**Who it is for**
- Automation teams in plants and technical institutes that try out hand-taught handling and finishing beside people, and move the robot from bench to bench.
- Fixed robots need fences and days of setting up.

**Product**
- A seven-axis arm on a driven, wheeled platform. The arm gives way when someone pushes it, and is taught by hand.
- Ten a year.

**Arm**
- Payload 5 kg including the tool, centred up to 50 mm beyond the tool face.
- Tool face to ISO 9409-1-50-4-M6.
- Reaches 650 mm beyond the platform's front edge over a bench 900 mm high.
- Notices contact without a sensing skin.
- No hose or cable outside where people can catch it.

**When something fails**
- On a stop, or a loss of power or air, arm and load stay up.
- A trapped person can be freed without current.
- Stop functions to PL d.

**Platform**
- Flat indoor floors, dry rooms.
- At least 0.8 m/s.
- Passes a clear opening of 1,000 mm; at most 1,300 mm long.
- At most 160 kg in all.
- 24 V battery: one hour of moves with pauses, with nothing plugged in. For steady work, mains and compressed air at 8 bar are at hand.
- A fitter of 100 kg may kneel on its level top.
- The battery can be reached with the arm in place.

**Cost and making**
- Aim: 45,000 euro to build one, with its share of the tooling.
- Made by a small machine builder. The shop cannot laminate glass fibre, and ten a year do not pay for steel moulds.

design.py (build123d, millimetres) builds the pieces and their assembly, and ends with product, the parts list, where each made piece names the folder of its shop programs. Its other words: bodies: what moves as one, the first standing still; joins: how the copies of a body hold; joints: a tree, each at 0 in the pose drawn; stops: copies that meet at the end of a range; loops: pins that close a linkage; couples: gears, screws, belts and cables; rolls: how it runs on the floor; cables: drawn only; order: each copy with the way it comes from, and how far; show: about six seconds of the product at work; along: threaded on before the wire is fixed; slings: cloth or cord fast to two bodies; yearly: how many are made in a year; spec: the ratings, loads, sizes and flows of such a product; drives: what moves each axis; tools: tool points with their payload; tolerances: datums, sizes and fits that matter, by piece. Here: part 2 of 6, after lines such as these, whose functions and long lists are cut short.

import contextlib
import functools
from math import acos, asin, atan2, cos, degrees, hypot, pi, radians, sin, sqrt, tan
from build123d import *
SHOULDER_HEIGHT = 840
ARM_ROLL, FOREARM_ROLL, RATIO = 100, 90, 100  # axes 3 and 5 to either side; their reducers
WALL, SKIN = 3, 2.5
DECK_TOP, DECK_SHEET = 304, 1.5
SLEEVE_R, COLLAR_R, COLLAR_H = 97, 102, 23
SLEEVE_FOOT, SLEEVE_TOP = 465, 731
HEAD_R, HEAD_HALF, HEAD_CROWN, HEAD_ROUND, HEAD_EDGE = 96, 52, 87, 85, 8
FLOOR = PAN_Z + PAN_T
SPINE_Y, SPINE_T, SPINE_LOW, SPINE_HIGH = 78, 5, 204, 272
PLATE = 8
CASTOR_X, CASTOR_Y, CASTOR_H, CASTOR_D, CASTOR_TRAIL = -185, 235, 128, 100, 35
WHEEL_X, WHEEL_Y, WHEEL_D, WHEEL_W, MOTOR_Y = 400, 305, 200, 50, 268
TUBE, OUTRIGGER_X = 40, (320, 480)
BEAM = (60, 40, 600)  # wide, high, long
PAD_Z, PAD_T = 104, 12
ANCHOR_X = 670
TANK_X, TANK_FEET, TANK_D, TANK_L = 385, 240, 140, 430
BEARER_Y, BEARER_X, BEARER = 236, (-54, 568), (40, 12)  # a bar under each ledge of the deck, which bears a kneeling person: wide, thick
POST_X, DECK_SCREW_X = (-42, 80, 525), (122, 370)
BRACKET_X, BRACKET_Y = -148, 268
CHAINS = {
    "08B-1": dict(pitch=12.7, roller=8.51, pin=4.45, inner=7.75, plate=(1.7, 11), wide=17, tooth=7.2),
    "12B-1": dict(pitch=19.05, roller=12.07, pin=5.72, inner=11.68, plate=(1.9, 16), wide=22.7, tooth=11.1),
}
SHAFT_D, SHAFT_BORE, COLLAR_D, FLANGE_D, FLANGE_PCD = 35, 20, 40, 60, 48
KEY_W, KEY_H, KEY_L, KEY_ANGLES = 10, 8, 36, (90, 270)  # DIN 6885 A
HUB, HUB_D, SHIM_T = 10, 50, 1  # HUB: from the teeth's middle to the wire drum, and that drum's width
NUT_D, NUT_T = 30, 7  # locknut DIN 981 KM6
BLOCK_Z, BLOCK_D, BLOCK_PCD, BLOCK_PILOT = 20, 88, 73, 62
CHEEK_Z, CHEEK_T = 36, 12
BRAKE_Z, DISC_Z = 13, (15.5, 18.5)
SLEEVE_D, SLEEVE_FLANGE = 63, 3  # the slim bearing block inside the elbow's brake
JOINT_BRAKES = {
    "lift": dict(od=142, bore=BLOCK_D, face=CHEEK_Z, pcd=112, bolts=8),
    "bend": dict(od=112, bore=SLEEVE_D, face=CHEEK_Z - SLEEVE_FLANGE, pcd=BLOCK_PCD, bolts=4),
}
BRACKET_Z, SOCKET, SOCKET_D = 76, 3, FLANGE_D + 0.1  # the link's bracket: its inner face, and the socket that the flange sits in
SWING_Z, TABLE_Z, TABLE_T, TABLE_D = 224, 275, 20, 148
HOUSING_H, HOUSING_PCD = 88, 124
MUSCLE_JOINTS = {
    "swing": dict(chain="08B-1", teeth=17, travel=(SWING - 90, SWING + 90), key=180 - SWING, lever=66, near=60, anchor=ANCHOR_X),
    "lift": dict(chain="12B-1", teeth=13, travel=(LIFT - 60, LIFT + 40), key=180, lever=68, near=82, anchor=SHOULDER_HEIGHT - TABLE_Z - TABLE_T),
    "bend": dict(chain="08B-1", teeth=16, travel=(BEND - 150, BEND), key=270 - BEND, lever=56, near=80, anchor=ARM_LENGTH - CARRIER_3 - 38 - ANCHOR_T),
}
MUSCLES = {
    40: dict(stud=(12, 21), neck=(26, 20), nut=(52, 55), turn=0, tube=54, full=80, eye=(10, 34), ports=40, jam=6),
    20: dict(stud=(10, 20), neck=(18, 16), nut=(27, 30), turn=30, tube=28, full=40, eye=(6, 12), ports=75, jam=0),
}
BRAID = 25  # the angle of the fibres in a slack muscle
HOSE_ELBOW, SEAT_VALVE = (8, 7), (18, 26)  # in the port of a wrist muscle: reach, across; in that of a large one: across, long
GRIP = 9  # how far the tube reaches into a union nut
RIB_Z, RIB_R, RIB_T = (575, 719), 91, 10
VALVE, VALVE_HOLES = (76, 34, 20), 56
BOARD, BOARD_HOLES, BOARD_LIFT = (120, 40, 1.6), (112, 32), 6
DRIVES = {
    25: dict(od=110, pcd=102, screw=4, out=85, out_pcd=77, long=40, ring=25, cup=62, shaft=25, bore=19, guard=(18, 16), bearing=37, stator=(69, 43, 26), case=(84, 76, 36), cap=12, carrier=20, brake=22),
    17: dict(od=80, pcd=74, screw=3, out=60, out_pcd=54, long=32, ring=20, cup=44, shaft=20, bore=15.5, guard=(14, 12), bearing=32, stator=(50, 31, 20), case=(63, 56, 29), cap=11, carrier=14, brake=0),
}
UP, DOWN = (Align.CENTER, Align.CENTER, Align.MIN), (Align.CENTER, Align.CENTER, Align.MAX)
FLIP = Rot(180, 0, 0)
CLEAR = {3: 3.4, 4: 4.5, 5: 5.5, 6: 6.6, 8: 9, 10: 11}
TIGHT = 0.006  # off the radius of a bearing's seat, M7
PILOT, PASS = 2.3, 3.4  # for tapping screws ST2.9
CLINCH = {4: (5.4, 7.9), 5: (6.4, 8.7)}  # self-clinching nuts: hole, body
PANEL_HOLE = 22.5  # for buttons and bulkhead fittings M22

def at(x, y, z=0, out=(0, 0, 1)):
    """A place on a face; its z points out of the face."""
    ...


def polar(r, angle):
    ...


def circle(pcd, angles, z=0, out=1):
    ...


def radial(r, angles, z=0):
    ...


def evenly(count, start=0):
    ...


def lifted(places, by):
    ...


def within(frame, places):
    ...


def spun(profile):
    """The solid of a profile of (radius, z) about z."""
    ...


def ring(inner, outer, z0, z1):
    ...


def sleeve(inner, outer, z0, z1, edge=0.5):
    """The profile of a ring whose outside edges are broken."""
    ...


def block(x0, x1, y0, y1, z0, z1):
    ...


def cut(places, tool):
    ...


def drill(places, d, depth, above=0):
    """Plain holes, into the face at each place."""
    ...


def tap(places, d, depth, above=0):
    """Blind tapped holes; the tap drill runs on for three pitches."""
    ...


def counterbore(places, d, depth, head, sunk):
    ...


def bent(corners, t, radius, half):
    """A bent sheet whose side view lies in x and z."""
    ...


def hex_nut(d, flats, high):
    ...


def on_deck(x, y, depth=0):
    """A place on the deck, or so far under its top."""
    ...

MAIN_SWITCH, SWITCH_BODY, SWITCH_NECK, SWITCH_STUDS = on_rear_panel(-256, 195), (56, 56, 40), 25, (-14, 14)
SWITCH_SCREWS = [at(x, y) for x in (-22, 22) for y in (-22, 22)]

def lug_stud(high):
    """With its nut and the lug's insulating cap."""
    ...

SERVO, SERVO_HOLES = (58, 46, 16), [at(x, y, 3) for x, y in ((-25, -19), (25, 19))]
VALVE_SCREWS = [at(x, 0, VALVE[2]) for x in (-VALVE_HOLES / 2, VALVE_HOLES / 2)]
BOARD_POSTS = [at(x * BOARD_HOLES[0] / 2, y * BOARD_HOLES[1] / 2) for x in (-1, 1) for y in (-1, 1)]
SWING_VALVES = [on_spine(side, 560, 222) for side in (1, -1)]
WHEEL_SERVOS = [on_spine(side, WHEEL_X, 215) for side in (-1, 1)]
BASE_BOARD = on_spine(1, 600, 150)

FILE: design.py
def make_spine():
    with BuildPart() as spine:
        with BuildSketch(Plane.XZ.offset(-SPINE_Y - SPINE_T)):
            Polygon((CASTOR_X - 45, FLOOR), (ANCHOR_X + 24, FLOOR), (ANCHOR_X + 24, 250), (ANCHOR_X, SPINE_HIGH), (190, SPINE_HIGH), (110, SPINE_LOW), (-70, SPINE_LOW),
                    (CASTOR_X + 45, CASTOR_H + PLATE), (CASTOR_X - 45, CASTOR_H + PLATE), align=None)
            with Locations((0, 78)):
                SlotOverall(120, 34, mode=Mode.SUBTRACT)
            with Locations((255, 160)):
                RectangleRounded(150, 120, 25, mode=Mode.SUBTRACT)
            with Locations((580, 90)):
                SlotOverall(120, 40, mode=Mode.SUBTRACT)
        extrude(amount=SPINE_T)
        drill(within(SWING_VALVES[0], VALVE_SCREWS), 4, 30)
        drill([WHEEL_SERVOS[1] * s for s in SERVO_HOLES + [at(-25, 19, 3), at(25, -19, 3)]] + within(BASE_BOARD, BOARD_POSTS), 3, 10)
    return spine.part


def box_tube(wide, high, long, wall):
    with BuildPart() as tube:
        with BuildSketch(Plane.XZ):
            RectangleRounded(wide, high, 2 * wall)
            RectangleRounded(wide - 2 * wall, high - 2 * wall, wall, mode=Mode.SUBTRACT)
        extrude(amount=long / 2, both=True)
    return tube.part


OUTRIGGER_L = MOTOR_Y - SPINE_Y - SPINE_T


def make_castor_beam():
    return box_tube(*BEAM, 3)


def make_outrigger():
    with BuildPart() as tube:
        add(box_tube(TUBE, TUBE, OUTRIGGER_L, 2))
        drill([at(0, 0, TUBE / 2)], 4, 2)  # vent
    return tube.part


def plate(length, width, t, holes, corner=6):
    with BuildPart() as part:
        with BuildSketch():
            RectangleRounded(length, width, corner) if corner else Rectangle(length, width)
        extrude(amount=t)
        for places, d in holes:
            drill([at(p.position.X, p.position.Y, t) for p in places], d, t)
    return part.part


CASTOR_BOLTS = [at(x, y, -3, (0, 0, -1)) for x in (-46, 46) for y in (-30, 30)]
MOTOR_BOLTS = circle(75, evenly(4, 45), PLATE)
HOUSING_BOLTS = circle(HOUSING_PCD, evenly(6), 12)
TANK_BOLTS = [at(x * TANK_FEET / 2, y, 4) for x in (-1, 1) for y in (-55, 55)]


def make_castor_pad():
    return plate(116, 90, PLATE, [(CASTOR_BOLTS, 8)])


def make_motor_plate():
    with BuildPart() as part:
        add(plate(OUTRIGGER_X[1] - OUTRIGGER_X[0] + TUBE + 16, WHEEL_D - 2 * FLOOR, PLATE, [([at(0, 0)], 50.5), (MOTOR_BOLTS, CLEAR[6])], 0))
        add(block(-14, 14, 0, WHEEL_D, 0, PLATE), mode=Mode.SUBTRACT)  # the shaft drops in through this
    return part.part


def make_column_pad():
    return plate(160, 2 * SPINE_Y, PAD_T, [([at(0, 0)], 76), (HOUSING_BOLTS, 8)], 0)


def make_tank_bearer():
    return plate(40, 2 * (SPINE_Y + SPINE_T) + 16, PLATE, [([at(0, -55), at(0, 55)], 8)])


TRAY = Pos(126, 0, SWING_Z - 38)


def make_head_tray():
    """The heads of the swing muscles lie on it when the air is gone."""
    return plate(100, 2 * SPINE_Y, 3, [], 0)


def make_muscle_anchor():
    return plate(2 * SPINE_Y, 70, 15, [([at(side * sprocket_r("swing"), 0) for side in (-1, 1)], 12)], 0)


POST_D, POST_L = 16, DECK_TOP - DECK_SHEET - BEARER[1] - FLOOR
BEARER_SCREWS = [at(x, 0, BEARER[1]) for x in POST_X]


def make_deck_post():
    with BuildPart() as post:
        Cylinder(POST_D / 2, POST_L, align=UP)
        tap([at(0, 0, POST_L), at(0, 0, 0, (0, 0, -1))], 5, 14)
    return post.part


def make_deck_bearer():
    with BuildPart() as bearer:
        add(block(*BEARER_X, -BEARER[0] / 2, BEARER[0] / 2, 0, BEARER[1]))
        counterbore(BEARER_SCREWS, 5, BEARER[1], 9, 5.5)
        drill([at(x, 0, BEARER[1]) for x in DECK_SCREW_X], 5, BEARER[1])
    return bearer.part


BEAM_TOP = CASTOR_H + PLATE + BEAM[1]
DECK_SEAT = [(p.X, p.Z) for run in (-11, 9) for p in [(on_deck(BRACKET_X, 0, DECK_SHEET + 3.1) * Pos(run, 0, 0)).position]]
DECK_BRACKET = [(CASTOR_X - 20, BEAM_TOP), (DECK_SEAT[0][0], BEAM_TOP), *DECK_SEAT]
DECK_NUT = on_deck(BRACKET_X, 0, DECK_SHEET + 3.1) * FLIP


def make_deck_bracket():
    with BuildPart() as bracket:
        add(bent(DECK_BRACKET, 3, 3, 20))
        drill([DECK_NUT], CLINCH[5][0], 4, 1)
    return bracket.part


def make_castor_plate():
    with BuildPart() as top:
        add(Pos(0, 0, -3) * plate(112, 80, 3, [(CASTOR_BOLTS, CLEAR[8])], 9))
        add(ring(0, 64, -12, -3))
        add(ring(0, 20, -20, -12))
    return top.part


def make_castor_fork():
    axle = (CASTOR_TRAIL, CASTOR_D / 2 - CASTOR_H)
    with BuildPart() as fork:
        with BuildSketch(Plane.XZ):
            Polygon((-22, -16), (26, -16), (axle[0] + 13, axle[1]), (axle[0] - 11, axle[1] - 6), align=None)
            with Locations(axle):
                Circle(13)
        extrude(amount=22, both=True)
        add(block(-40, 60, -19, 19, -100, -23), mode=Mode.SUBTRACT)
        add(ring(0, 62, -23, -12.1))
        add(ring(0, 20.1, -20.1, -12), mode=Mode.SUBTRACT)
        with Locations(at(axle[0], 0, axle[1], (0, 1, 0))):
            Cylinder(6, 50)
    return fork.part


def wheel(d, wide, bore, hub):
    with BuildPart() as part:
        with BuildSketch(Plane.XZ) as side:
            half = [(bore / 2, hub / 2), (bore / 2 + 10, hub / 2), (bore / 2 + 14, 5), (0.36 * d, 5), (0.38 * d, wide / 2), (d / 2, wide / 2)]
            Polygon(*[(r, -z) for r, z in half], *half[::-1], align=None)
            fillet(side.vertices().group_by(Axis.X)[-1], wide / 5)
        revolve(axis=Axis.Z)
    return part.part


HUB_Z, TYRE_BORE = WHEEL_Y - MOTOR_Y, 160


def make_drive_wheel():
    with BuildPart() as part:
        add(wheel(WHEEL_D, WHEEL_W, 20, WHEEL_W))
        Cylinder(TYRE_BORE / 2, 2 * WHEEL_W, mode=Mode.INTERSECT)
        add(block(0, 12.8, -3, 3, -WHEEL_W, WHEEL_W), mode=Mode.SUBTRACT)
    return part.part


def make_drive_tyre():
    with BuildPart() as tyre:
        add(wheel(WHEEL_D, WHEEL_W, 20, WHEEL_W))
        Cylinder(TYRE_BORE / 2, 2 * WHEEL_W, mode=Mode.SUBTRACT)
    return tyre.part


def make_wheel_motor():
    with BuildPart() as motor:
        add(spun([(0, -175), (32, -175), (32, -147), (40, -147), (40, -70), (45, -70), (45, 0), (25, 0), (25, 5), (12.55, 5), (12.55, -30), (0, -30)]))
        drill(lifted(MOTOR_BOLTS, -PLATE), 6, 16)
    return motor.part


def make_wheel_shaft():
    with BuildPart() as shaft:
        add(spun([(0, -29.9), (12.5, -29.9), (12.5, HUB_Z - WHEEL_W / 2), (10, HUB_Z - WHEEL_W / 2), (10, HUB_Z + WHEEL_W / 2 - 1), (0, HUB_Z + WHEEL_W / 2 - 1)]))
        add(block(0, 12.5, -3, 3, HUB_Z - 18, HUB_Z + 18))
        drill([at(0, 0, HUB_Z + WHEEL_W / 2)], 6, 20)
    return shaft.part


TANK_DRAIN = Pos(152, 0, 7)  # an elbow in the boss at its bottom


def make_air_tank():
    mid = TANK_D / 2 + 14
    with BuildPart() as tank:
        with Locations(Pos(0, 0, mid) * Rot(0, 90, 0)):
            Cylinder(TANK_D / 2, TANK_L)
        fillet(tank.edges().filter_by(GeomType.CIRCLE), 50)
        with Locations(Pos(0, 0, mid) * Rot(0, 90, 0)):
            Cylinder(11, TANK_L + 24)
        with Locations((-TANK_FEET / 2, 0), (TANK_FEET / 2, 0)):
            Box(30, 134, 4, align=UP)
            Box(30, 70, 30, align=UP)
        with Locations(TANK_DRAIN):
            Cylinder(7, 10, align=UP)
            Box(20, 11, 11)
        drill(TANK_BOLTS, CLEAR[8], 4)
    return tank.part


PANEL_BACK = 42


def make_panel_unit(head, back=PANEL_BACK):
    """A unit for a panel hole of 22.5: thread M22 x 1.5, and the profile of its head."""
    return spun([(0, -back), (9, -back), (9, -14), (11, -14), (11, 0), (15, 0), (15, 4), *head])


STOP_HEAD, PUSH_HEAD = [(9, 4), (9, 16), (20, 18), (20, 25), (12, 30), (0, 31)], [(12, 4), (12, 9), (0, 10)]
SWITCH_BACK = 2 + SWITCH_BODY[2]


def make_main_switch():
    """A battery isolator: its body is screwed to the back of the panel, and its knob comes through."""
    with BuildPart() as switch:
        add(Pos(0, 0, -SWITCH_BACK) * plate(*SWITCH_BODY, [], 6))
        add(ring(0, SWITCH_NECK, -2, 10))
        with Locations((0, 0, 10)):
            Box(22, 8, 16, align=UP)
        add([at(x, 0, -SWITCH_BACK, (0, 0, -1)) * lug_stud(14) for x in SWITCH_STUDS])
        drill(lifted(SWITCH_SCREWS, -2), 4, 9)
    return switch.part


def make_servo_drive():
    with BuildPart() as drive:
        add(plate(*SERVO[:2], 3, [(SERVO_HOLES, CLEAR[3])], 3))
        Box(SERVO[0] - 16, SERVO[1] - 4, SERVO[2] - 4, align=UP)
        with Locations((0, -12), (0, 12)):
            Box(30, 8, SERVO[2], align=UP)
    return drive.part


def make_valve():
    """Its supply tee lies at -y, its work port at +y, its plug on top."""
    with BuildPart() as valve:
        Box(VALVE[0], VALVE[1] - 12, VALVE[2], align=UP)
        for y, length, x in ((-1, 34, 0), (1, 18, 0)):
            with Locations(Pos(x, y * (VALVE[1] / 2 - 2), 7) * Rot(0, 90, 0)):
                Cylinder(5, length)
        with Locations((0, 0, VALVE[2])):
            Box(16, 10, 3, align=UP)
        counterbore(VALVE_SCREWS, 4, VALVE[2], 7.5, 4)
    return valve.part


def make_valve_board():
    return plate(*BOARD, [(BOARD_POSTS, 3.2)], 3)


def make_board_spacer():
    with BuildPart() as spacer:
        add(hex_nut(0, 5.5, BOARD_LIFT))
        Cylinder(1.5, 5, align=DOWN)
        drill([at(0, 0, BOARD_LIFT)], 3, 5)
    return spacer.part


# ==== Muscle joints
def chain_of(joint):
    return CHAINS[MUSCLE_JOINTS[joint]["chain"]]


def sprocket_r(joint):
    return chain_of(joint)["pitch"] / 2 / sin(pi / MUSCLE_JOINTS[joint]["teeth"])


def feed(joint):
    """Chain that passes for each degree."""
    return chain_of(joint)["pitch"] * MUSCLE_JOINTS[joint]["teeth"] / 360


def stroke(joint):
    low, high = MUSCLE_JOINTS[joint]["travel"]
    return feed(joint) * (high - low)


def head_x(joint, side):
    """How far from the shaft the head of the muscle on that side stands."""
    low, high = MUSCLE_JOINTS[joint]["travel"]
    return MUSCLE_JOINTS[joint]["near"] + feed(joint) * (high if side > 0 else -low)


def rollers(joint):
    """The chain's pins that lie on the sprocket, from +y round to -y."""
    teeth, key = MUSCLE_JOINTS[joint]["teeth"], MUSCLE_JOINTS[joint]["key"]
    return [polar(sprocket_r(joint), a) for a in sorted(a % 360 for a in evenly(teeth, key + 180 / teeth)) if 88 <= a <= 272]


def make_chain(joint):
    """The links on the sprocket. The two runs to the muscles are among the cables"""
    pins, c = rollers(joint), chain_of(joint)
    thick, high = c["plate"]
    with BuildPart() as chain:
        for first, gap in ((0, c["inner"] / 2 + thick + 0.1), (1, c["inner"] / 2)):  # outer links, inner links
            with BuildSketch(Plane.XY.offset(gap), Plane.XY.offset(-gap - thick)):
                for a, b in list(zip(pins, pins[1:]))[first::2]:
                    SlotCenterPoint(((a[0] + b[0]) / 2, (a[1] + b[1]) / 2), b, high)
            extrude(amount=thick)
        with Locations(pins):
            Cylinder(c["pin"] / 2, c["wide"])
            Cylinder(c["roller"] / 2, c["inner"] + thick)
    return chain.part


KEYWAY_W, KEYWAY_TOP = KEY_W + 0.04, SHAFT_D / 2 + 3.3


def keyways():
    with BuildSketch() as ways:
        with PolarLocations(0, len(KEY_ANGLES), KEY_ANGLES[0]):
            Rectangle(KEYWAY_TOP, KEYWAY_W, align=(Align.MIN, Align.CENTER))
    return ways.sketch


def make_sprocket(joint):
    r, teeth, seat = sprocket_r(joint), MUSCLE_JOINTS[joint]["teeth"], chain_of(joint)["roller"] / 2
    with BuildPart() as sprocket:
        with BuildSketch():
            Circle(r + 0.85 * seat)
            with PolarLocations(r, teeth, 180 / teeth):
                Circle(seat + 0.15, mode=Mode.SUBTRACT)
                Polygon(*[(x * seat, y * seat) for x, y in ((-0.35, -0.95), (1.4, -1.8), (1.4, 1.8), (-0.35, 0.95))], align=None, mode=Mode.SUBTRACT)
        extrude(amount=chain_of(joint)["tooth"] / 2, both=True)
        add(ring(0, HUB_D, 0 if joint in JOINT_BRAKES else -HUB, BLOCK_Z - SHIM_T))
        Cylinder(SHAFT_D / 2, 2 * BLOCK_Z, mode=Mode.SUBTRACT)
        extrude(keyways(), BLOCK_Z, both=True, mode=Mode.SUBTRACT)
    return sprocket.part


def make_chain_anchor(chain):
    """Its eye at the origin, its M10 shank along z."""
    c = CHAINS[chain]
    with BuildPart() as anchor:
        with BuildSketch(Plane.YZ):
            with Locations((0, 4)):
                SlotCenterToCenter(8, c["plate"][1], rotation=90)
            Circle(c["pin"] / 2 + 0.05, mode=Mode.SUBTRACT)
        extrude(amount=c["inner"] / 2 + c["plate"][0], both=True)
        add(ring(0, 10, 9, 60))
    return anchor.part


def swollen(bore, free, shorter):
    """How thick a muscle of that free length grows as it shortens. The frame and the hoses leave it this room."""
    girth = lambda share: sqrt(1 - ((1 - share) * cos(radians(BRAID))) ** 2)
    return MUSCLES[bore]["full"] * girth(shorter / free) / girth(0.25)


def free_length(bore, extended):
    m = MUSCLES[bore]
    return extended - m["jam"] - m["neck"][1] - 2 * m["nut"][1]


def joint_span(joint):
    """From the anchor's face to the head of a slack muscle."""
    return MUSCLE_JOINTS[joint]["anchor"] - MUSCLE_JOINTS[joint]["near"]


def make_muscle_foot(bore):
    """Stud, neck with air port and sensor port, union nut; z = 0 is the stud's shoulder."""
    m = MUSCLES[bore]
    with BuildPart() as foot:
        Cylinder(m["stud"][0] / 2, m["stud"][1], align=DOWN)
        Cylinder(m["neck"][0] / 2, m["neck"][1], align=UP)
        add(Pos(0, 0, m["neck"][1]) * muscle_nut(bore))
        with Locations(muscle_port(bore, -1), muscle_port(bore, 1)):
            Cylinder(0.2 * m["neck"][0] + 1.5, 9, align=DOWN)
        drill([muscle_port(bore, 1)], 5, 5)
        if bore == 40:
            drill([muscle_port(bore, -1)], 10, 7)
        else:
            add(muscle_port(bore, -1) * ring(0, HOSE_ELBOW[1], 0, HOSE_ELBOW[0] + HOSE_ELBOW[1] / 2))
    return foot.part


SEAT_INLET = at(0, SEAT_VALVE[0] / 2 + 5, SEAT_VALVE[1] - 6, (0, 1, 0))


def make_seat_valve():
    """It sits in the muscle's own port. Without current it shuts off the hose, and bleeds the muscle through a choke while the brake holds."""
    with BuildPart() as valve:
        Cylinder(5, 6, align=DOWN)
        add(hex_nut(0, 15, 6))
        add(spun(sleeve(0, SEAT_VALVE[0], 6, SEAT_VALVE[1], 1.5)))
        with Locations(SEAT_INLET):
            Cylinder(4.4, 10, align=DOWN)
    return valve.part


def muscle_port(bore, side):
    """The air port (-1) and the sensor port (1); y points along the muscle."""
    m = MUSCLES[bore]
    return Rot(0, 0, side * m["ports"]) * Plane((m["neck"][0] / 2 + 3, 0, m["neck"][1] / 2), x_dir=(0, 1, 0), z_dir=(1, 0, 0)).location


@functools.cache
def muscle_nut(bore):
    (flats, long), tube = MUSCLES[bore]["nut"], MUSCLES[bore]["tube"]
    with BuildPart() as nut:
        add(Rot(0, 0, MUSCLES[bore]["turn"]) * hex_nut(0, flats, 0.5 * long))
        add(spun([(0, 0.5 * long), (flats / 2, 0.5 * long), (0.46 * tube, long), (0.4 * tube, long), (0.4 * tube, long - GRIP), (0, long - GRIP)]))
    return nut.part


def make_muscle_head(bore):
    """Union nut with a tapped end; z = 0 is that end."""
    with BuildPart() as head:
        add(FLIP * muscle_nut(bore))
        drill([at(0, 0)], *MUSCLES[bore]["eye"])
    return head.part


def make_membrane(bore, long, travel):
    """The braided tube, from the foot on."""
    r = MUSCLES[bore]["tube"] / 2
    with BuildPart() as tube:
        with BuildSketch(Plane.XZ):
            with BuildLine():
                Spline((0.8 * r, 0), (r, 1.2 * r), tangents=((0.35, 1), (0, 1)))
                Polyline((r, 1.2 * r), (r, long), (r - 0.4, long), (r - 0.4, long - travel - 12), (0, long - travel - 12), (0, -GRIP), (0.8 * r, -GRIP), (0.8 * r, 0))
            make_face()
        revolve(axis=Axis.Z)
    return tube.part


def make_membrane_sleeve(bore, travel):
    """The tube's last stretch, from the head back."""
    r = MUSCLES[bore]["tube"] / 2
    with BuildPart() as tube:
        with BuildSketch(Plane.XZ):
            with BuildLine():
                Spline((0.8 * r, 0), (r - 0.45, -1.2 * r), tangents=((0.35, -1), (0, -1)))
                Polyline((r - 0.45, -1.2 * r), (r - 0.45, -1.2 * r - travel - 10), (0, -1.2 * r - travel - 10), (0, GRIP), (0.8 * r, GRIP), (0.8 * r, 0))
            make_face()
        revolve(axis=Axis.Z)
    return tube.part


def membrane_long(bore, extended, travel):
    return free_length(bore, extended) - 0.6 * MUSCLES[bore]["tube"] - travel - 1


def joint_membrane(joint):
    return make_membrane(40, membrane_long(40, joint_span(joint), stroke(joint)), stroke(joint))


def make_pressure_sensor():
    with BuildPart() as sensor:
        Cylinder(2.5, 4, align=DOWN)
        add(hex_nut(0, 9, 4))
        Cylinder(4.5, 13, align=UP)
    return sensor.part


def make_key():
    with BuildPart() as key:
        with BuildSketch(Plane.YZ.offset(SHAFT_D / 2 - 5)):
            SlotOverall(KEY_L, KEY_W, rotation=90)
        extrude(amount=KEY_H)
    return key.part


FLANGE_BOLTS = evenly(6, 30)
FLANGE_T = 14
DOWEL_D, DOWEL_HOLE, DOWEL_R, DOWEL_DEPTH = 8, 8.05, 22, 10


def flange_dowel(z):
    """It clocks the link on its shaft, and shares the torque with the bolts."""
    return at(-DOWEL_R, 0, z)


def shaft_profile(end, seat, face):
    """A joint shaft: M30 x 1.5 at its end, its seats up to a collar, and a flange whose face is at face."""
    r, bore, thread, step = SHAFT_D / 2, SHAFT_BORE / 2, NUT_D / 2, end + NUT_T + SHIM_T + 1
    return [(bore + 1, end), (thread - 1, end), (thread, end + 1), (thread, step), (r - 0.5, step), (r, step + 0.5), (r, seat), (COLLAR_D / 2, seat), (COLLAR_D / 2, face - FLANGE_T),
            (FLANGE_D / 2 - 0.01, face - FLANGE_T), (FLANGE_D / 2 - 0.01, face - 0.5), (FLANGE_D / 2 - 0.51, face), (bore + 1, face), (bore, face - 1), (bore, end + 1)]


def joint_shaft(profile):
    with BuildPart() as shaft:
        add(spun(profile))
        cut([Rot(0, 0, a) for a in KEY_ANGLES], make_key())
        drill(circle(FLANGE_PCD, FLANGE_BOLTS, profile[-3][1]), 6, FLANGE_T)
        drill([flange_dowel(profile[-3][1])], DOWEL_D - 0.02, DOWEL_DEPTH)
    return shaft.part


BEARING_W = 10  # 61907
PIVOT_SHAFT = shaft_profile(-BLOCK_Z - BEARING_W - SHIM_T - NUT_T, BLOCK_Z + BEARING_W, BRACKET_Z + SOCKET)
SWING_BEARING = (SHAFT_D, 72, 17)  # 6207
SWING_FOOT = PAD_Z + PAD_T - SWING_Z
SWING_SHAFT = shaft_profile(SWING_FOOT - SHIM_T - NUT_T, 2 * HUB, TABLE_Z + SOCKET - SWING_Z)


def make_pivot_shaft():
    return joint_shaft(PIVOT_SHAFT)


def make_swing_shaft():
    return joint_shaft(SWING_SHAFT)


def make_locknut():
    with BuildPart() as nut:
        add(ring(NUT_D, 45, 0, NUT_T))
        add(spun([(20.5, NUT_T), (23, NUT_T), (23, NUT_T - 1.5)]), mode=Mode.SUBTRACT)
        with PolarLocations(22.5, 4):
            Box(4, 5, 3 * NUT_T, mode=Mode.SUBTRACT)
    return nut.part


DRUM_R = HUB_D / 2
WIRE_DRUM = [(SHAFT_D / 2 + 0.02, 0), (DRUM_R - 1.5, 0), (DRUM_R, 1.5), (DRUM_R, HUB - 1.5), (DRUM_R - 1.5, HUB), (SHAFT_D / 2 + 0.02, HUB)]
WIRE_SCREW = radial(DRUM_R, [0], HUB / 2)[0]
BEARING_SPACER = [(SHAFT_D / 2 + 0.05, 0), (22, 0), (22, HOUSING_H - 2 * SWING_BEARING[2]), (SHAFT_D / 2 + 0.05, HOUSING_H - 2 * SWING_BEARING[2])]


def make_wire_drum():
    with BuildPart() as drum:
        add(spun(WIRE_DRUM))
        extrude(keyways(), HUB, mode=Mode.SUBTRACT)
        drill([WIRE_SCREW], 3, 9)
    return drum.part


def make_bearing_spacer():
    return spun(BEARING_SPACER)


ROTOR_WIRE_SCREW = radial(DRUM_R, [0], 9)[0]


def brake_bolts(joint, z):
    b = JOINT_BRAKES[joint]
    return circle(b["pcd"], evenly(b["bolts"], 180 / b["bolts"]), z)


def brake_port(joint):
    """The middle of its push-in tee, which lies along y."""
    return Pos(JOINT_BRAKES[joint]["od"] / 2 + 4, 0, JOINT_BRAKES[joint]["face"] - 4)


def make_brake_case(joint):
    """Springs clamp the rotor, and air frees it. In a brake's frame z points to the shaft's nut end."""
    b, (low, high) = JOINT_BRAKES[joint], DISC_Z
    bore, r = b["bore"] / 2 + 0.05, b["od"] / 2
    with BuildPart() as case:
        add(spun([(bore, BRAKE_Z), (r - 1, BRAKE_Z), (r, BRAKE_Z + 1), (r, b["face"] - 1), (r - 1, b["face"]), (bore + 0.5, b["face"]), (bore, b["face"] - 0.5),
                  (bore, high + 0.2), (r - 4, high + 0.2), (r - 4, low - 0.2), (bore, low - 0.2)]))
        with Locations(brake_port(joint)):
            Cylinder(3.5, 14, rotation=(90, 0, 0))
            Box(6, 5, 5, align=(Align.MAX, Align.CENTER, Align.CENTER))
        drill(brake_bolts(joint, b["face"]), 5, b["face"] - BLOCK_Z)
    return case.part


def make_brake_rotor(joint):
    """Its hub is keyed to the shaft, spaces the sprocket from the bearing, and is the drum of the draw wire."""
    (low, high), foot, r = DISC_Z, chain_of(joint)["tooth"] / 2, JOINT_BRAKES[joint]["od"] / 2 - 5
    with BuildPart() as rotor:
        add(spun([(SHAFT_D / 2, foot), (DRUM_R, foot), (DRUM_R, low), (r, low), (r, high), (22, high), (22, BLOCK_Z), (SHAFT_D / 2, BLOCK_Z)]))
        extrude(keyways(), BLOCK_Z, mode=Mode.SUBTRACT)
        drill([ROTOR_WIRE_SCREW], 3, 9)
    return rotor.part


BRAKE_VALVE_SIZE = (44, 16, 11)
BRAKE_VALVE_SCREWS = [at(x, 0, BRAKE_VALVE_SIZE[2]) for x in (-15, 15)]


def make_brake_valve():
    """Its supply runs through from end to end; its work port lies at -y, its coil on top."""
    with BuildPart() as valve:
        add(plate(*BRAKE_VALVE_SIZE, [(BRAKE_VALVE_SCREWS, CLEAR[3])], 2))
        Box(18, 14, BRAKE_VALVE_SIZE[2] + 9, align=UP)
    return valve.part


# A lever on the sprocket's hub meets a rubber pad at each end of the travel. The pad gives until the lever lands on the steel beside it
LEVER_W, LEVER_RING, STOP_T = 20, 29, 6
PAD, PAD_NOTCH, LAND = (10, 16), 6, 4  # the pad: thick, wide; how deep it sits; the steel to either side
# The lift's lever ends in a paddle, and its buffers are blocks that take up the loaded arm at full speed within a quarter of their thickness.
# The one that ends the way up is the thinner, so that the shoulder's cover stops short of the collar
PADDLE_W, BUFFER_W, BUFFER_H, BUFFERS = 36, 22, 20, {"Upper": 10, "Lower": 20}
STOP_Z, LEVER_Z = BLOCK_Z - STOP_T, BLOCK_Z - SHIM_T - STOP_T
# The swing has no brake: its buffers alone take up the loaded arm at full speed. Its stop plate is as thick as they are high
SWING_BUFFER, SWING_LEVER_T = (20, 26, 10), 8  # the buffer: thick, wide, high
STOP_FACES = {"swing": BLOCK_Z - SWING_BUFFER[2], "lift": STOP_Z, "bend": STOP_Z}  # toward the chain
STOP_LEVERS = {"swing": ("Swing stop lever", BLOCK_Z - SHIM_T - SWING_LEVER_T), "lift": ("Lift stop lever", LEVER_Z), "bend": ("Stop lever", LEVER_Z)}
STOP_DOWEL_D, STOP_DOWEL_DEPTH = 6, 10
STOP_SEATS = {"swing": (89, 48), "bend": (BLOCK_PCD, 63)}  # the circle of a stop plate's screws and dowels; the dowels' angle
GUARD_GAP, GUARD_T, GUARD_X = 1.5, 4, {"swing": 38, "lift": 11, "bend": 27}
DRAW_WIRE_SCREWS = [at(0, y, 4) for y in (-19, 19)]
DRAW_WIRE, DRAW_WIRE_TONGUE = Pos(63, 0, STOP_Z) * FLIP, (72, 26)  # on the stop plates of axes 2 and 4


def lever_outline(joint, wide, blend):
    with BuildSketch() as outline:
        Circle(LEVER_RING)
        RectangleRounded(MUSCLE_JOINTS[joint]["lever"], wide, 1, align=(Align.MIN, Align.CENTER))
        fillet([v for v in outline.vertices() if 0 < v.X < LEVER_RING], blend)
        Circle(HUB_D / 2 + 0.05, mode=Mode.SUBTRACT)
    return outline.sketch


def make_stop_lever():
    with BuildPart() as lever:
        extrude(lever_outline("bend", LEVER_W, 3), STOP_T)
    return lever.part


def make_swing_stop_lever():
    with BuildPart() as lever:
        extrude(lever_outline("swing", LEVER_W, 3), SWING_LEVER_T)
    return lever.part


PADDLE_X, PADDLE_H = MUSCLE_JOINTS["lift"]["lever"] - BUFFER_W, STOP_Z + BUFFER_H - LEVER_Z


def make_lift_stop_lever():
    with BuildPart() as lever:
        extrude(lever_outline("lift", PADDLE_W, 12), PADDLE_H)
        add(block(-2 * LEVER_RING, PADDLE_X, -PADDLE_W, PADDLE_W, STOP_T, PADDLE_H), mode=Mode.SUBTRACT)
    return lever.part


def pad_places(joint):
    """The middle of each pad's face, first the one that ends the travel below; x points into the pad."""
    low, high = MUSCLE_JOINTS[joint]["travel"]
    wide, from_tip = {"swing": (LEVER_W, SWING_BUFFER[1] / 2), "lift": (PADDLE_W, BUFFER_W / 2), "bend": (LEVER_W, LAND + PAD[1] / 2)}[joint]
    along = MUSCLE_JOINTS[joint]["lever"] - from_tip
    return [Rot(0, 0, side * (90 - (high - low) / 2)) * Pos(wide / 2 + 0.2, side * along, STOP_FACES[joint]) for side in (1, -1)]


def stop_screws(joint, z=STOP_Z):
    return circle(STOP_SEATS[joint][0], (-20, 20), z, -1)


def stop_dowels(joint, z=STOP_Z):
    pcd, angle = STOP_SEATS[joint]
    return circle(pcd, (-angle, angle), z, -1)


def guard_inside(joint):
    """Its radius, and its half width."""
    return round(sprocket_r(joint) + chain_of(joint)["plate"][1] / 2 + GUARD_GAP, 1), round(chain_of(joint)["wide"] / 2 + 0.6)


def guard_screws(joint):
    """Where a brake lies beside the guard, they go in from the stop plate's side."""
    z, way = (BLOCK_Z, 1) if joint in JOINT_BRAKES else (BLOCK_Z - 20.5, -1)
    return [at(GUARD_X[joint], side * (guard_inside(joint)[0] + 7), z, (0, 0, way)) for side in (1, -1)]


def make_stop_plate(joint):
    pad, ear, rim = pad_places(joint)[0], guard_screws(joint)[0].position, STOP_SEATS[joint][0] / 2 + 6
    land, reach, face = PAD[0] - PAD_NOTCH, MUSCLE_JOINTS[joint]["lever"], STOP_FACES[joint]
    if joint == "swing":  # the buffer lies in a step, open to the outside so that it can bulge
        thick, wide, _ = SWING_BUFFER
        corners, flank = ((land, wide), (thick, wide), (thick, 0)), [(rim, reach - wide)]
    else:
        thick, wide = PAD[0], PAD[1] + 2 * LAND
        corners, flank = ((land, 0),), [(ear.X + 7, ear.Y + 3), DRAW_WIRE_TONGUE]
    horn = [tuple((pad * Pos(x, wide / 2 - back)).position)[:2] for x, back in ((land, reach - 15), *corners, (thick + 10, 0))]
    side = horn + flank
    with BuildPart() as stop:
        with BuildSketch(Plane.XY.offset(face)):
            Polygon(*[(x, -y) for x, y in side], *side[::-1], align=None)
            Circle(LEVER_RING + 1, mode=Mode.SUBTRACT)
        extrude(amount=BLOCK_Z - face)
        drill(stop_screws(joint, face), CLEAR[5], BLOCK_Z - face)
        drill(stop_dowels(joint, face), STOP_DOWEL_D - 0.02, BLOCK_Z - face)
        drill(guard_screws(joint), PASS if joint == "bend" else 4, 2 * BLOCK_Z)
        if joint == "bend":
            cut(pad_places(joint), make_stop_pad())
            drill(within(DRAW_WIRE, DRAW_WIRE_SCREWS), 4, BLOCK_Z)
    return stop.part


def lift_stop_bolts(z):
    """Of the circle of the brake's screws, the half toward the muscles."""
    return [p for p in brake_bolts("lift", z) if p.position.X > 0]


def lift_stop_dowels(z):
    return circle(116, (-45, 45), z)

def make_lift_stop_plate():
    """A horseshoe round the bearing block, screwed and dowelled to the cheek; the buffers are bonded to its ends."""
    thick, flank = CHEEK_Z - STOP_Z, [(0, 77), (20, 70), (45, 58), DRAW_WIRE_TONGUE]
    rear, front = [[tuple((pad * Pos(t, side * y)).position)[:2] for y in (-PADDLE_X, BUFFER_W / 2 + 1)] + [(x, side * y) for x, y in flank]
                   for pad, t, side in zip(pad_places("lift"), BUFFERS.values(), (1, -1))]
    with BuildPart() as stop:
        with BuildSketch(Plane.XY.offset(STOP_Z)):
            Polygon(*front, *rear[::-1], align=None)
            Circle(BLOCK_D / 2 + 0.2, mode=Mode.SUBTRACT)
        extrude(amount=thick)
        drill(lift_stop_bolts(CHEEK_Z), 5, thick)
        drill(lift_stop_dowels(CHEEK_Z), STOP_DOWEL_D - 0.02, thick)
        counterbore(lifted(guard_screws("lift"), CHEEK_Z - BLOCK_Z), 3, thick, 6.5, CHEEK_Z - BLOCK_Z)
        tap(lifted(within(DRAW_WIRE, DRAW_WIRE_SCREWS), -4), 4, 10)
    return stop.part


def make_stop_pad():
    return block(0, PAD[0], -PAD[1] / 2, PAD[1] / 2, 0, STOP_T)


def make_swing_buffer():
    thick, wide, high = SWING_BUFFER
    return block(0, thick, -wide / 2, wide / 2, 0, high)


def make_lift_buffer(end):
    return block(0, BUFFERS[end], -BUFFER_W / 2, BUFFER_W / 2, 0, BUFFER_H)


def make_chain_guard(joint):
    """A shoe round the wrap, too close for a roller to climb a tooth: the chain stays on when the muscles are empty."""
    r, half = guard_inside(joint)
    ears = [(p.position.X, p.position.Y) for p in guard_screws(joint)]
    with BuildPart() as guard:
        with BuildSketch():
            for radius, mode in ((r + GUARD_T, Mode.ADD), (r, Mode.SUBTRACT)):
                with Locations((r, 0)):
                    SlotCenterToCenter(2 * r, 2 * radius, mode=mode)
            split(bisect_by=Plane.YZ.offset(GUARD_X[joint] + 6), keep=Keep.BOTTOM)
        extrude(amount=half, both=True)
        with BuildSketch(Plane.XY.offset(-half)):
            with Locations(ears):
                Circle(6)
        extrude(amount=half + STOP_FACES[joint])
        if joint in JOINT_BRAKES:
            drill(guard_screws(joint), PILOT, BLOCK_Z + half)
        else:
            counterbore(lifted(guard_screws(joint), half), 4, half + BLOCK_Z, 7.6, half)
    return guard.part


BLOCK_BOLTS = evenly(4, 45)
BEARING_BLOCK = [(28, BLOCK_Z), (BLOCK_D / 2 - 0.5, BLOCK_Z), (BLOCK_D / 2, BLOCK_Z + 0.5), (BLOCK_D / 2, CHEEK_Z), (BLOCK_PILOT / 2 - 0.02, CHEEK_Z), (BLOCK_PILOT / 2 - 0.02, CHEEK_Z + 2.5),
                 (BLOCK_PILOT / 2 - 0.52, CHEEK_Z + 3), (28, CHEEK_Z + 3), (28, BLOCK_Z + BEARING_W + 2.5), (25, BLOCK_Z + BEARING_W + 2.5),  # room for the locknut's socket
                 (25, BLOCK_Z + BEARING_W), (27.5 - TIGHT, BLOCK_Z + BEARING_W), (27.5 - TIGHT, BLOCK_Z + 0.5)]
BRAKE_SLEEVE = [(28, BLOCK_Z), (SLEEVE_D / 2 - 0.5, BLOCK_Z), (SLEEVE_D / 2, BLOCK_Z + 0.5), *[(d / 2, CHEEK_Z - SLEEVE_FLANGE) for d in (SLEEVE_D, BLOCK_D)], *BEARING_BLOCK[3:]]


def make_bearing_block():
    with BuildPart() as housing:
        add(spun(BEARING_BLOCK))
        drill(circle(BLOCK_PCD, BLOCK_BOLTS, CHEEK_Z) + stop_screws("bend", BLOCK_Z), 5, CHEEK_Z - BLOCK_Z)
        drill(stop_dowels("bend", BLOCK_Z), STOP_DOWEL_D - 0.02, CHEEK_Z - BLOCK_Z)
    return housing.part


def make_brake_sleeve():
    """It centres the elbow's brake, whose screws clamp its flange to the rail."""
    with BuildPart() as housing:
        add(spun(BRAKE_SLEEVE))
        drill(brake_bolts("bend", CHEEK_Z), CLEAR[5], SLEEVE_FLANGE)
    return housing.part


SWING_HOUSING = [(36.5, 0), (70, 0), (70, 12), (51, 12), (51, HOUSING_H - 0.5), (50.5, HOUSING_H), (36.5, HOUSING_H), (36 - TIGHT, HOUSING_H - 0.5), (36 - TIGHT, HOUSING_H - SWING_BEARING[2]),
                 (32, HOUSING_H - SWING_BEARING[2]), (32, HOUSING_H - SWING_BEARING[2] - 2), (24, HOUSING_H - SWING_BEARING[2] - 2),
                 (24, SWING_BEARING[2] + 2), (32, SWING_BEARING[2] + 2), (32, SWING_BEARING[2]), (36 - TIGHT, SWING_BEARING[2]), (36 - TIGHT, 0.5)]


def make_swing_housing():
    with BuildPart() as housing:
        add(spun(SWING_HOUSING))
        drill(HOUSING_BOLTS, CLEAR[8], 12)
        top = Pos(0, 0, HOUSING_H) * FLIP
        tap(within(top, stop_screws("swing", 0)), 5, 12)
        drill(within(top, stop_dowels("swing", 0)), STOP_DOWEL_D - 0.02, STOP_DOWEL_DEPTH + 2)
    return housing.part


def make_draw_wire_sensor():
    with BuildPart() as sensor:
        add(plate(14, 48, 4, [(DRAW_WIRE_SCREWS, CLEAR[4])], 3))
        Box(28, 28, 25, align=UP)
        with Locations(at(-14, 9, 21, (-1, 0, 0))):
            Cylinder(3, 3, align=UP)
    return sensor.part


# The swing sensor stands on a bent bracket ahead of the column
SENSOR_SEAT = Pos(-76, 0, SWING_Z - 6) * Rot(0, 0, 180)
SENSOR_BRACKET = [(-128, FLOOR), (-92, FLOOR), (-92, SENSOR_SEAT.position.Z - 3), (-62, SENSOR_SEAT.position.Z - 3)]
SENSOR_BRACKET_SCREWS = [at(-116, y, FLOOR + 3) for y in (-14, 14)]
SENSOR_NUTS = [SENSOR_SEAT * at(0, p.position.Y, -3, (0, 0, -1)) for p in DRAW_WIRE_SCREWS]


def make_sensor_bracket():
    with BuildPart() as bracket:
        add(bent(SENSOR_BRACKET, 3, 3, 26))
        drill(SENSOR_BRACKET_SCREWS, CLEAR[5], 3)
        drill(SENSOR_NUTS, CLINCH[4][0], 3)
    return bracket.part


def bearing_end_holes(slot):
    top = CHEEK_Z + CHEEK_T
    with BuildSketch(Plane.XY.offset(CHEEK_Z)) as way:
        Circle(BLOCK_PILOT / 2)
        with Locations((slot / 2, 0)):
            SlotCenterToCenter(slot, 20)
    extrude(way.sketch, CHEEK_T, dir=(0, 0, 1), mode=Mode.SUBTRACT)
    counterbore(circle(BLOCK_PCD, BLOCK_BOLTS, top), 5, CHEEK_T, 9, 5.5)


# ==== Column
OUTSIDE = CHEEK_Z + CHEEK_T
CHEEK_L = MUSCLE_JOINTS["lift"]["anchor"]
CHEEK_FEET = (-42, 0, 42)
LIFT_VALVE, COLUMN_BOARD = Pos(425, 0, OUTSIDE), Pos(195, 0, OUTSIDE)
RIB_SUNK, RELIEF_X, RELIEF_Y = 7, (190, 480), 21
RELIEF = round(swollen(40, free_length(40, joint_span("lift")), stroke("lift")) / 2 + 2 - CHEEK_Z)
RIB_SCREWS = [at(SHOULDER_HEIGHT - z, y, CHEEK_Z, (0, 0, -1)) for z in RIB_Z for y in (-27, 27)]
BRAKE_VALVE = Pos(205, 0, OUTSIDE)
# Two plates tie the cheeks' heads together beside the lift's shaft, and two bent webs close the column to a tube round its muscles
CHEEK_HALF, CHEEK_HEAD, HEAD_TIE_X, HEAD_TIE_T = 35, 72, (22, 100), 4
HEAD_TIE_SCREWS = [at(x, CHEEK_HEAD + HEAD_TIE_T, side * (CHEEK_Z + CHEEK_T / 2), (0, 1, 0)) for x in (32, 61, 90) for side in (-1, 1)]
FRONT_AND_REAR = [Location(), FLIP]  # of a pivot
COLUMN_WEB_T, COLUMN_WEB_X, WEB_SCREW_X, WEB_SCREW_Y = 2, (133, 455), (145, 215, 300, 372, 443), 28
COLUMN_WEB = [(21.5, OUTSIDE), (56, OUTSIDE), (81, 23), (81, -23), (56, -OUTSIDE), (21.5, -OUTSIDE)]
COLUMN_WEB_SCREWS = [at(x, WEB_SCREW_Y, side * (OUTSIDE + COLUMN_WEB_T), (0, 0, side)) for side in (-1, 1) for x in WEB_SCREW_X]


def web_frame(span):
    """Where a web lies in its pivot's frame: its own x points out from the muscles, its y along them."""
    return Pos(sum(span) / 2, 0) * Rot(0, 0, 90)


def cheek_relief():
    """Where the lift muscles swell past the cheek's inner face."""
    with BuildSketch(Plane.XY.offset(CHEEK_Z)) as relief:
        with Locations([(sum(RELIEF_X) / 2, side * (RELIEF_Y + 20)) for side in (-1, 1)]):
            RectangleRounded(RELIEF_X[1] - RELIEF_X[0], 40, 9)
    return relief.sketch


def make_column_cheek():
    with BuildPart() as cheek:
        with BuildSketch(Plane.XY.offset(CHEEK_Z)) as outline:
            Circle(CHEEK_HEAD)
            side = [(0, CHEEK_HEAD), (HEAD_TIE_X[1], CHEEK_HEAD), (128, CHEEK_HALF), (CHEEK_L - 130, CHEEK_HALF), (CHEEK_L - 20, 54), (CHEEK_L, 54)]
            Polygon(*[(x, -y) for x, y in side], *side[::-1], align=None)
            fillet([v for v in outline.vertices() if abs(v.X - side[2][0]) < 1], 20)
            with Locations((CHEEK_L - 47, 0)):
                SlotOverall(42, 28, mode=Mode.SUBTRACT)
            with Locations((325, 0)):
                SlotOverall(80, 28, mode=Mode.SUBTRACT)
        extrude(amount=CHEEK_T)
        bearing_end_holes(135)
        extrude(cheek_relief(), RELIEF, dir=(0, 0, 1), mode=Mode.SUBTRACT)
        counterbore(RIB_SCREWS, 5, CHEEK_T, 10.5, RIB_SUNK)
        drill(within(LIFT_VALVE, VALVE_SCREWS), 4, VALVE[2] + CHEEK_T)
        drill(within(COLUMN_BOARD, BOARD_POSTS) + lifted(within(BRAKE_VALVE, BRAKE_VALVE_SCREWS), -BRAKE_VALVE_SIZE[2]), 3, CHEEK_T)
        counterbore(brake_bolts("lift", OUTSIDE), 5, CHEEK_T, 9, 5.5)
        drill(lift_stop_dowels(OUTSIDE), STOP_DOWEL_D - 0.02, CHEEK_T)
        drill(lifted(guard_screws("lift"), OUTSIDE - BLOCK_Z), 7, CHEEK_T)  # the driver's way to the guard
        drill([at(x, side * WEB_SCREW_Y, OUTSIDE) for x in WEB_SCREW_X for side in (-1, 1)], 5, CHEEK_T)
        tap([p for side in FRONT_AND_REAR for p in lifted(within(side, HEAD_TIE_SCREWS), -HEAD_TIE_T) if p.position.Z > 0], 5, 14)
        tap([at(CHEEK_L, y, CHEEK_Z + CHEEK_T / 2, (1, 0, 0)) for y in CHEEK_FEET], 8, 18)
    return cheek.part


def make_head_tie():
    with BuildPart() as tie:
        with BuildSketch(Plane.XZ.offset(-CHEEK_HEAD - HEAD_TIE_T)):
            with Locations((sum(HEAD_TIE_X) / 2, 0)):
                RectangleRounded(HEAD_TIE_X[1] - HEAD_TIE_X[0], 2 * OUTSIDE, 4)
        extrude(amount=HEAD_TIE_T)
        drill(HEAD_TIE_SCREWS, CLEAR[5], HEAD_TIE_T)
    return tie.part


def across_leg(start, stop, along):
    """Two points, one each side of a sheet's leg, on the line that crosses it square so far from its start."""
    way = (Vector(stop) - Vector(start)).normalized()
    return [tuple(Vector(start) + way * along + Vector(-way.Y, way.X) * out)[:2] for out in (-4, 8)]


def web_notch(span, x, long, outline):
    """What is cut out of a web at x in its pivot's frame."""
    with BuildPart() as notch:
        with BuildSketch(Plane.XZ.offset(x - sum(span) / 2)):
            Polygon(*outline, align=None)
        extrude(amount=long / 2, both=True)
    return notch.part


def make_column_web():
    seen = web_frame(COLUMN_WEB_X).inverse()
    notch = [(0, OUTSIDE + 8), (0, OUTSIDE - 8), *across_leg(*COLUMN_WEB[1:3], 8), (COLUMN_WEB[1][0], OUTSIDE + 8)]
    with BuildPart() as web:
        add(bent(COLUMN_WEB, COLUMN_WEB_T, 2, (COLUMN_WEB_X[1] - COLUMN_WEB_X[0]) / 2))
        for side in (-1, 1):  # the sleeve's ribs pass here
            add(web_notch(COLUMN_WEB_X, SHOULDER_HEIGHT - RIB_Z[0], RIB_T + 2, [(x, side * z) for x, z in notch]), mode=Mode.SUBTRACT)
        drill(within(seen, COLUMN_WEB_SCREWS), CLEAR[5], COLUMN_WEB_T)
    return web.part


TABLE_BOLTS = circle(FLANGE_PCD, FLANGE_BOLTS, TABLE_T)
CHEEK_BOLTS = [at(x, side * (CHEEK_Z + CHEEK_T / 2), 0, (0, 0, -1)) for x in CHEEK_FEET for side in (-1, 1)]
TURNTABLE = [(FLANGE_D / 2 + 0.5, 0), (TABLE_D / 2 - 1, 0), (TABLE_D / 2, 1), (TABLE_D / 2, TABLE_T - 1), (TABLE_D / 2 - 1, TABLE_T), (13, TABLE_T), (10, TABLE_T - 3), (10, SOCKET), (FLANGE_D / 2, SOCKET), (FLANGE_D / 2, 0.5)]


def make_turntable():
    with BuildPart() as table:
        add(spun(TURNTABLE))
        counterbore(TABLE_BOLTS, 6, TABLE_T, 11, 7)
        drill([flange_dowel(TABLE_T)], DOWEL_HOLE, TABLE_T)
        drill(CHEEK_BOLTS, CLEAR[8], TABLE_T)
        drill([at(side * sprocket_r("lift"), 0, TABLE_T) for side in (-1, 1)], 12, TABLE_T)
    return table.part


RIB_HOLES = (38, 75, 105, 142)  # from straight ahead


def make_sleeve_rib():
    with BuildPart() as rib:
        with BuildSketch(Plane.XY.offset(-RIB_T / 2)):
            Circle(RIB_R)
            with Locations((0, OUTSIDE)):
                Rectangle(150, RIB_R, align=(Align.CENTER, Align.MIN), mode=Mode.INTERSECT)
                RectangleRounded(40, 48, 6, mode=Mode.SUBTRACT)
        extrude(amount=RIB_T)
        tap([at(x, OUTSIDE, 0, (0, -1, 0)) for x in (-27, 27)], 5, 12)
        tap(radial(RIB_R, RIB_HOLES), 3, 7, 1)
    return rib.part


SLEEVE_SCREWS = radial(SLEEVE_R, (-RIB_HOLES[0], RIB_HOLES[0]), RIB_Z[0])
COLLAR_SCREWS = radial(COLLAR_R, (-RIB_HOLES[1], RIB_HOLES[1]), RIB_Z[1])
SEAM = 0.4  # half the gap between two half shells


@functools.cache
def make_sleeve_half():
    inside, low, high = SLEEVE_R - WALL, SLEEVE_FOOT + COLLAR_H, SLEEVE_TOP - COLLAR_H
    with BuildPart() as sleeve:
        with BuildSketch(Plane.XZ) as side:
            Polygon((inside, SLEEVE_FOOT), (COLLAR_R, SLEEVE_FOOT), (COLLAR_R, low), (SLEEVE_R, low), (SLEEVE_R, high), (COLLAR_R, high), (COLLAR_R, SLEEVE_TOP), (inside, SLEEVE_TOP),
                    (inside, RIB_Z[0] + 11), (RIB_R + 0.1, RIB_Z[0] + 8), (RIB_R + 0.1, RIB_Z[0] - 8), (inside, RIB_Z[0] - 11), align=None)
            fillet(side.vertices().group_by(Axis.X)[-1], 3)
        revolve(axis=Axis.Z)
        split(bisect_by=Plane.YZ.offset(SEAM))
        drill(SLEEVE_SCREWS + COLLAR_SCREWS, CLEAR[3], 10, 1)
    return sleeve.part


BUTTON_SEAT, BUTTON_WALL, BUTTON_BACK = 36, 7, 30
COLUMN_BUTTONS = {name: radial(SLEEVE_R + 2, [68], z)[0] for name, z in (("stop", 672), ("release", 618))}


def make_sleeve_back():  # it carries a stop button and the brakes' release, on the column's right
    with BuildPart() as sleeve:
        add(make_sleeve_half())
        add([p * ring(0, BUTTON_SEAT, -BUTTON_WALL, 0) for p in COLUMN_BUTTONS.values()])
        drill(COLUMN_BUTTONS.values(), PANEL_HOLE, BUTTON_WALL)
    return sleeve.part


def head_body(inset):
    with BuildPart() as head:
        with BuildSketch(Plane.XZ) as side:
            top = SHOULDER_HEIGHT + HEAD_CROWN - inset
            Polygon((0, SLEEVE_TOP - 10), (HEAD_R - inset, SLEEVE_TOP - 10), (HEAD_R - inset, top), (0, top), align=None)
            fillet(side.vertices().sort_by_distance((HEAD_R, top + 100, 0))[0], HEAD_ROUND - inset)
        revolve(axis=Axis.Z)
        Box(3 * HEAD_R, 2 * (HEAD_HALF - inset), 3 * SHOULDER_HEIGHT, mode=Mode.INTERSECT)
        fillet([e for f in head.faces().filter_by(Axis.Y) for e in f.edges() if e.center().Z > SLEEVE_TOP], HEAD_EDGE - inset)
    return head.part


@functools.cache
def make_head_front():
    with BuildPart() as head:
        add(head_body(0))
        split(bisect_by=Plane.XY.offset(SLEEVE_TOP + 0.3))
        add(ring(0, 2 * (SLEEVE_R - WALL) - 0.5, SLEEVE_TOP - 19, SLEEVE_TOP + 0.3))  # the ledge, and its skirt inside the collar
        add(ring(0, 2 * RIB_R + 0.2, SLEEVE_TOP - 20, SLEEVE_TOP - 2.5), mode=Mode.SUBTRACT)
        add(head_body(SKIN) & ring(0, 2 * RIB_R, 0, 2 * SHOULDER_HEIGHT) + (head_body(SKIN) & block(-200, 200, -200, 200, SLEEVE_TOP + 3, 1000)), mode=Mode.SUBTRACT)
        split(bisect_by=Plane.YZ.offset(SEAM))
        drill([at(0, HEAD_HALF, SHOULDER_HEIGHT, (0, 1, 0))], COLLAR_D + 4, 5, 1)
        drill(COLLAR_SCREWS, CLEAR[3], 14)
    return head.part


def make_head_back():
    with BuildPart() as head:
        add(mirror(make_head_front(), Plane.YZ, mode=Mode.PRIVATE))
    return head.part


# ==== Roll drives: frameless motor, strain wave reducer, brake and encoder
ROTOR_BEARING_W = 7  # 6805, 6804
REDUCER_BOLTS, TIE_BOLTS, BRAKE_BOLTS = evenly(8, 22.5), evenly(4, 45), evenly(3, 90)
OUTPUT_BOLTS = {25: [90 + a + turn for turn in (0, 180) for a in (-45, -22.5, 22.5, 45)], 17: evenly(6)}
ENCODER_T, STEADY_T, SPIGOT, LEAD_HOLE, LEAD_ANGLE = 8, 3, 2, 7, {25: 112, 17: 90}
# The head of a screw in the turning link meets the ends of a steel arc under four of the reducer's screws, just past the end of the roll
STOP_BOLTS = REDUCER_BOLTS[4:]
ROLL_STOPS = {25: dict(t=8, r=51, head=13, travel=ARM_ROLL), 17: dict(t=6, r=36, head=10, travel=FOREARM_ROLL)}


def drive_levels(size):
    """z of the motor room's floor, of the housing's end, of the cap's back and of the encoder's back."""
    d = DRIVES[size]
    end = -d["carrier"] - d["case"][2]
    return -d["carrier"] - 4, end, end - d["cap"], end - d["cap"] - d["brake"] - ENCODER_T


def brake_pcd(size):
    return DRIVES[size]["bearing"] + 12


def housing_profile(size):
    d, (floor, end, *_) = DRIVES[size], drive_levels(size)
    pilot, case, stator, seat, seal = d["cup"] / 2 - 0.02, d["case"][0] / 2, d["stator"][0] / 2, d["bearing"] / 2 - TIGHT, d["shaft"] / 2 + 4
    return [(stator + 0.5, end), (case - 0.5, end), (case, end + 0.5), (case, -d["carrier"]), (pilot, -d["carrier"]), (pilot, SPIGOT - 0.5), (pilot - 0.5, SPIGOT), (seal, SPIGOT), (seal, SPIGOT - 4),
            (seal - 1, SPIGOT - 4), (seal - 1, floor + ROTOR_BEARING_W), (seat, floor + ROTOR_BEARING_W), (seat, floor + 0.5), (seat + 0.5, floor), (stator - 2, floor), (stator - 2, floor - 2), (stator, floor - 2), (stator, end + 0.5)]


def lead_hole(size):
    return radial(DRIVES[size]["case"][0] / 2, [LEAD_ANGLE[size]], drive_levels(size)[1] + 6)[0]


def make_motor_housing(size):
    d = DRIVES[size]
    with BuildPart() as housing:
        add(spun(housing_profile(size)))
        drill(circle(d["case"][1], TIE_BOLTS, -d["carrier"]), CLEAR[d["screw"]], d["case"][2])
        drill([lead_hole(size)], LEAD_HOLE, 10, 1)
    return housing.part


def make_lead_bush():
    return spun([(2.4, -6), (LEAD_HOLE / 2 - 0.4, -6), (LEAD_HOLE / 2 + 0.1, -5), (LEAD_HOLE / 2 + 0.1, 0), (4.5, 0), (4.5, 1), (2.4, 1)])


def make_roll_stop(size):
    d, stop = DRIVES[size], ROLL_STOPS[size]
    half = 180 - stop["travel"] - round(degrees(asin(stop["head"] / 2 / stop["r"])) + 0.7)
    with BuildPart() as arc:
        with BuildSketch():
            Circle(d["pcd"] / 2 + 5.5)
            Circle(d["out"] / 2 + 1.5, mode=Mode.SUBTRACT)
            Polygon((0, 0), *[polar(d["od"], 270 + k * half) for k in (-1, 0, 1)], align=None, mode=Mode.INTERSECT)
        extrude(amount=stop["t"])
        drill(circle(d["pcd"], STOP_BOLTS, stop["t"]), CLEAR[d["screw"]], stop["t"])
    return arc.part


def stop_lug(size):
    return at(0, ROLL_STOPS[size]["r"], DRIVES[size]["long"] - SPIGOT, (0, 0, -1))


def cap_profile(size):
    d, (_, end, back, _) = DRIVES[size], drive_levels(size)
    pilot, case, seat, lip = d["stator"][0] / 2 - 0.02, d["case"][0] / 2, d["bearing"] / 2 - TIGHT, d["shaft"] / 2 + 3
    return [(lip, back), (case - 0.5, back), (case, back + 0.5), (case, end), (pilot, end), (pilot, end + SPIGOT - 0.5), (pilot - 0.5, end + SPIGOT), (seat + 0.5, end + SPIGOT), (seat, end + SPIGOT - 0.5),
            (seat, end + SPIGOT - ROTOR_BEARING_W - 0.2), (lip, end + SPIGOT - ROTOR_BEARING_W - 0.2)]


def make_motor_cap(size):
    d, back = DRIVES[size], drive_levels(size)[2]
    with BuildPart() as cap:
        add(spun(cap_profile(size)))
        drill(circle(d["case"][1], TIE_BOLTS, back, -1), CLEAR[d["screw"]], d["cap"])
        drill(circle(brake_pcd(size), BRAKE_BOLTS, back, -1), 3, d["cap"] + SPIGOT)
    return cap.part


def rotor_profile(size):
    d, (floor, end, _, last) = DRIVES[size], drive_levels(size)
    r, bore, tip = d["shaft"] / 2, d["bore"] / 2, d["long"] - 4
    return [(bore, last + 1), (r - 0.5, last + 1), (r, last + 1.5), (r, end + SPIGOT), (r + 1.48, end + SPIGOT), (r + 1.48, floor), (r, floor), (r, tip - 0.5), (r - 0.5, tip), (bore, tip)]


def make_rotor_shaft(size):
    return spun(rotor_profile(size))


def guard_span(size):
    return drive_levels(size)[3] - STEADY_T - 1, DRIVES[size]["long"] + 7


def guard_profile(size):
    return sleeve(*DRIVES[size]["guard"][::-1], *guard_span(size), 0.4)


def make_guard_tube(size):
    """Keeps hoses and cables off the fast shaft. It is fast in the turning link, and its far end runs in a bush."""
    return spun(guard_profile(size))


def steady_profile(size):
    """Its rim centres it on the encoder."""
    last, bore, rim = drive_levels(size)[3], DRIVES[size]["guard"][0] / 2 + 1, brake_pcd(size) / 2 + 3.03
    return [(bore, last - STEADY_T), (rim + 1.5, last - STEADY_T), (rim + 1.5, last + 1.5), (rim, last + 1.5), (rim, last), (bore, last)]
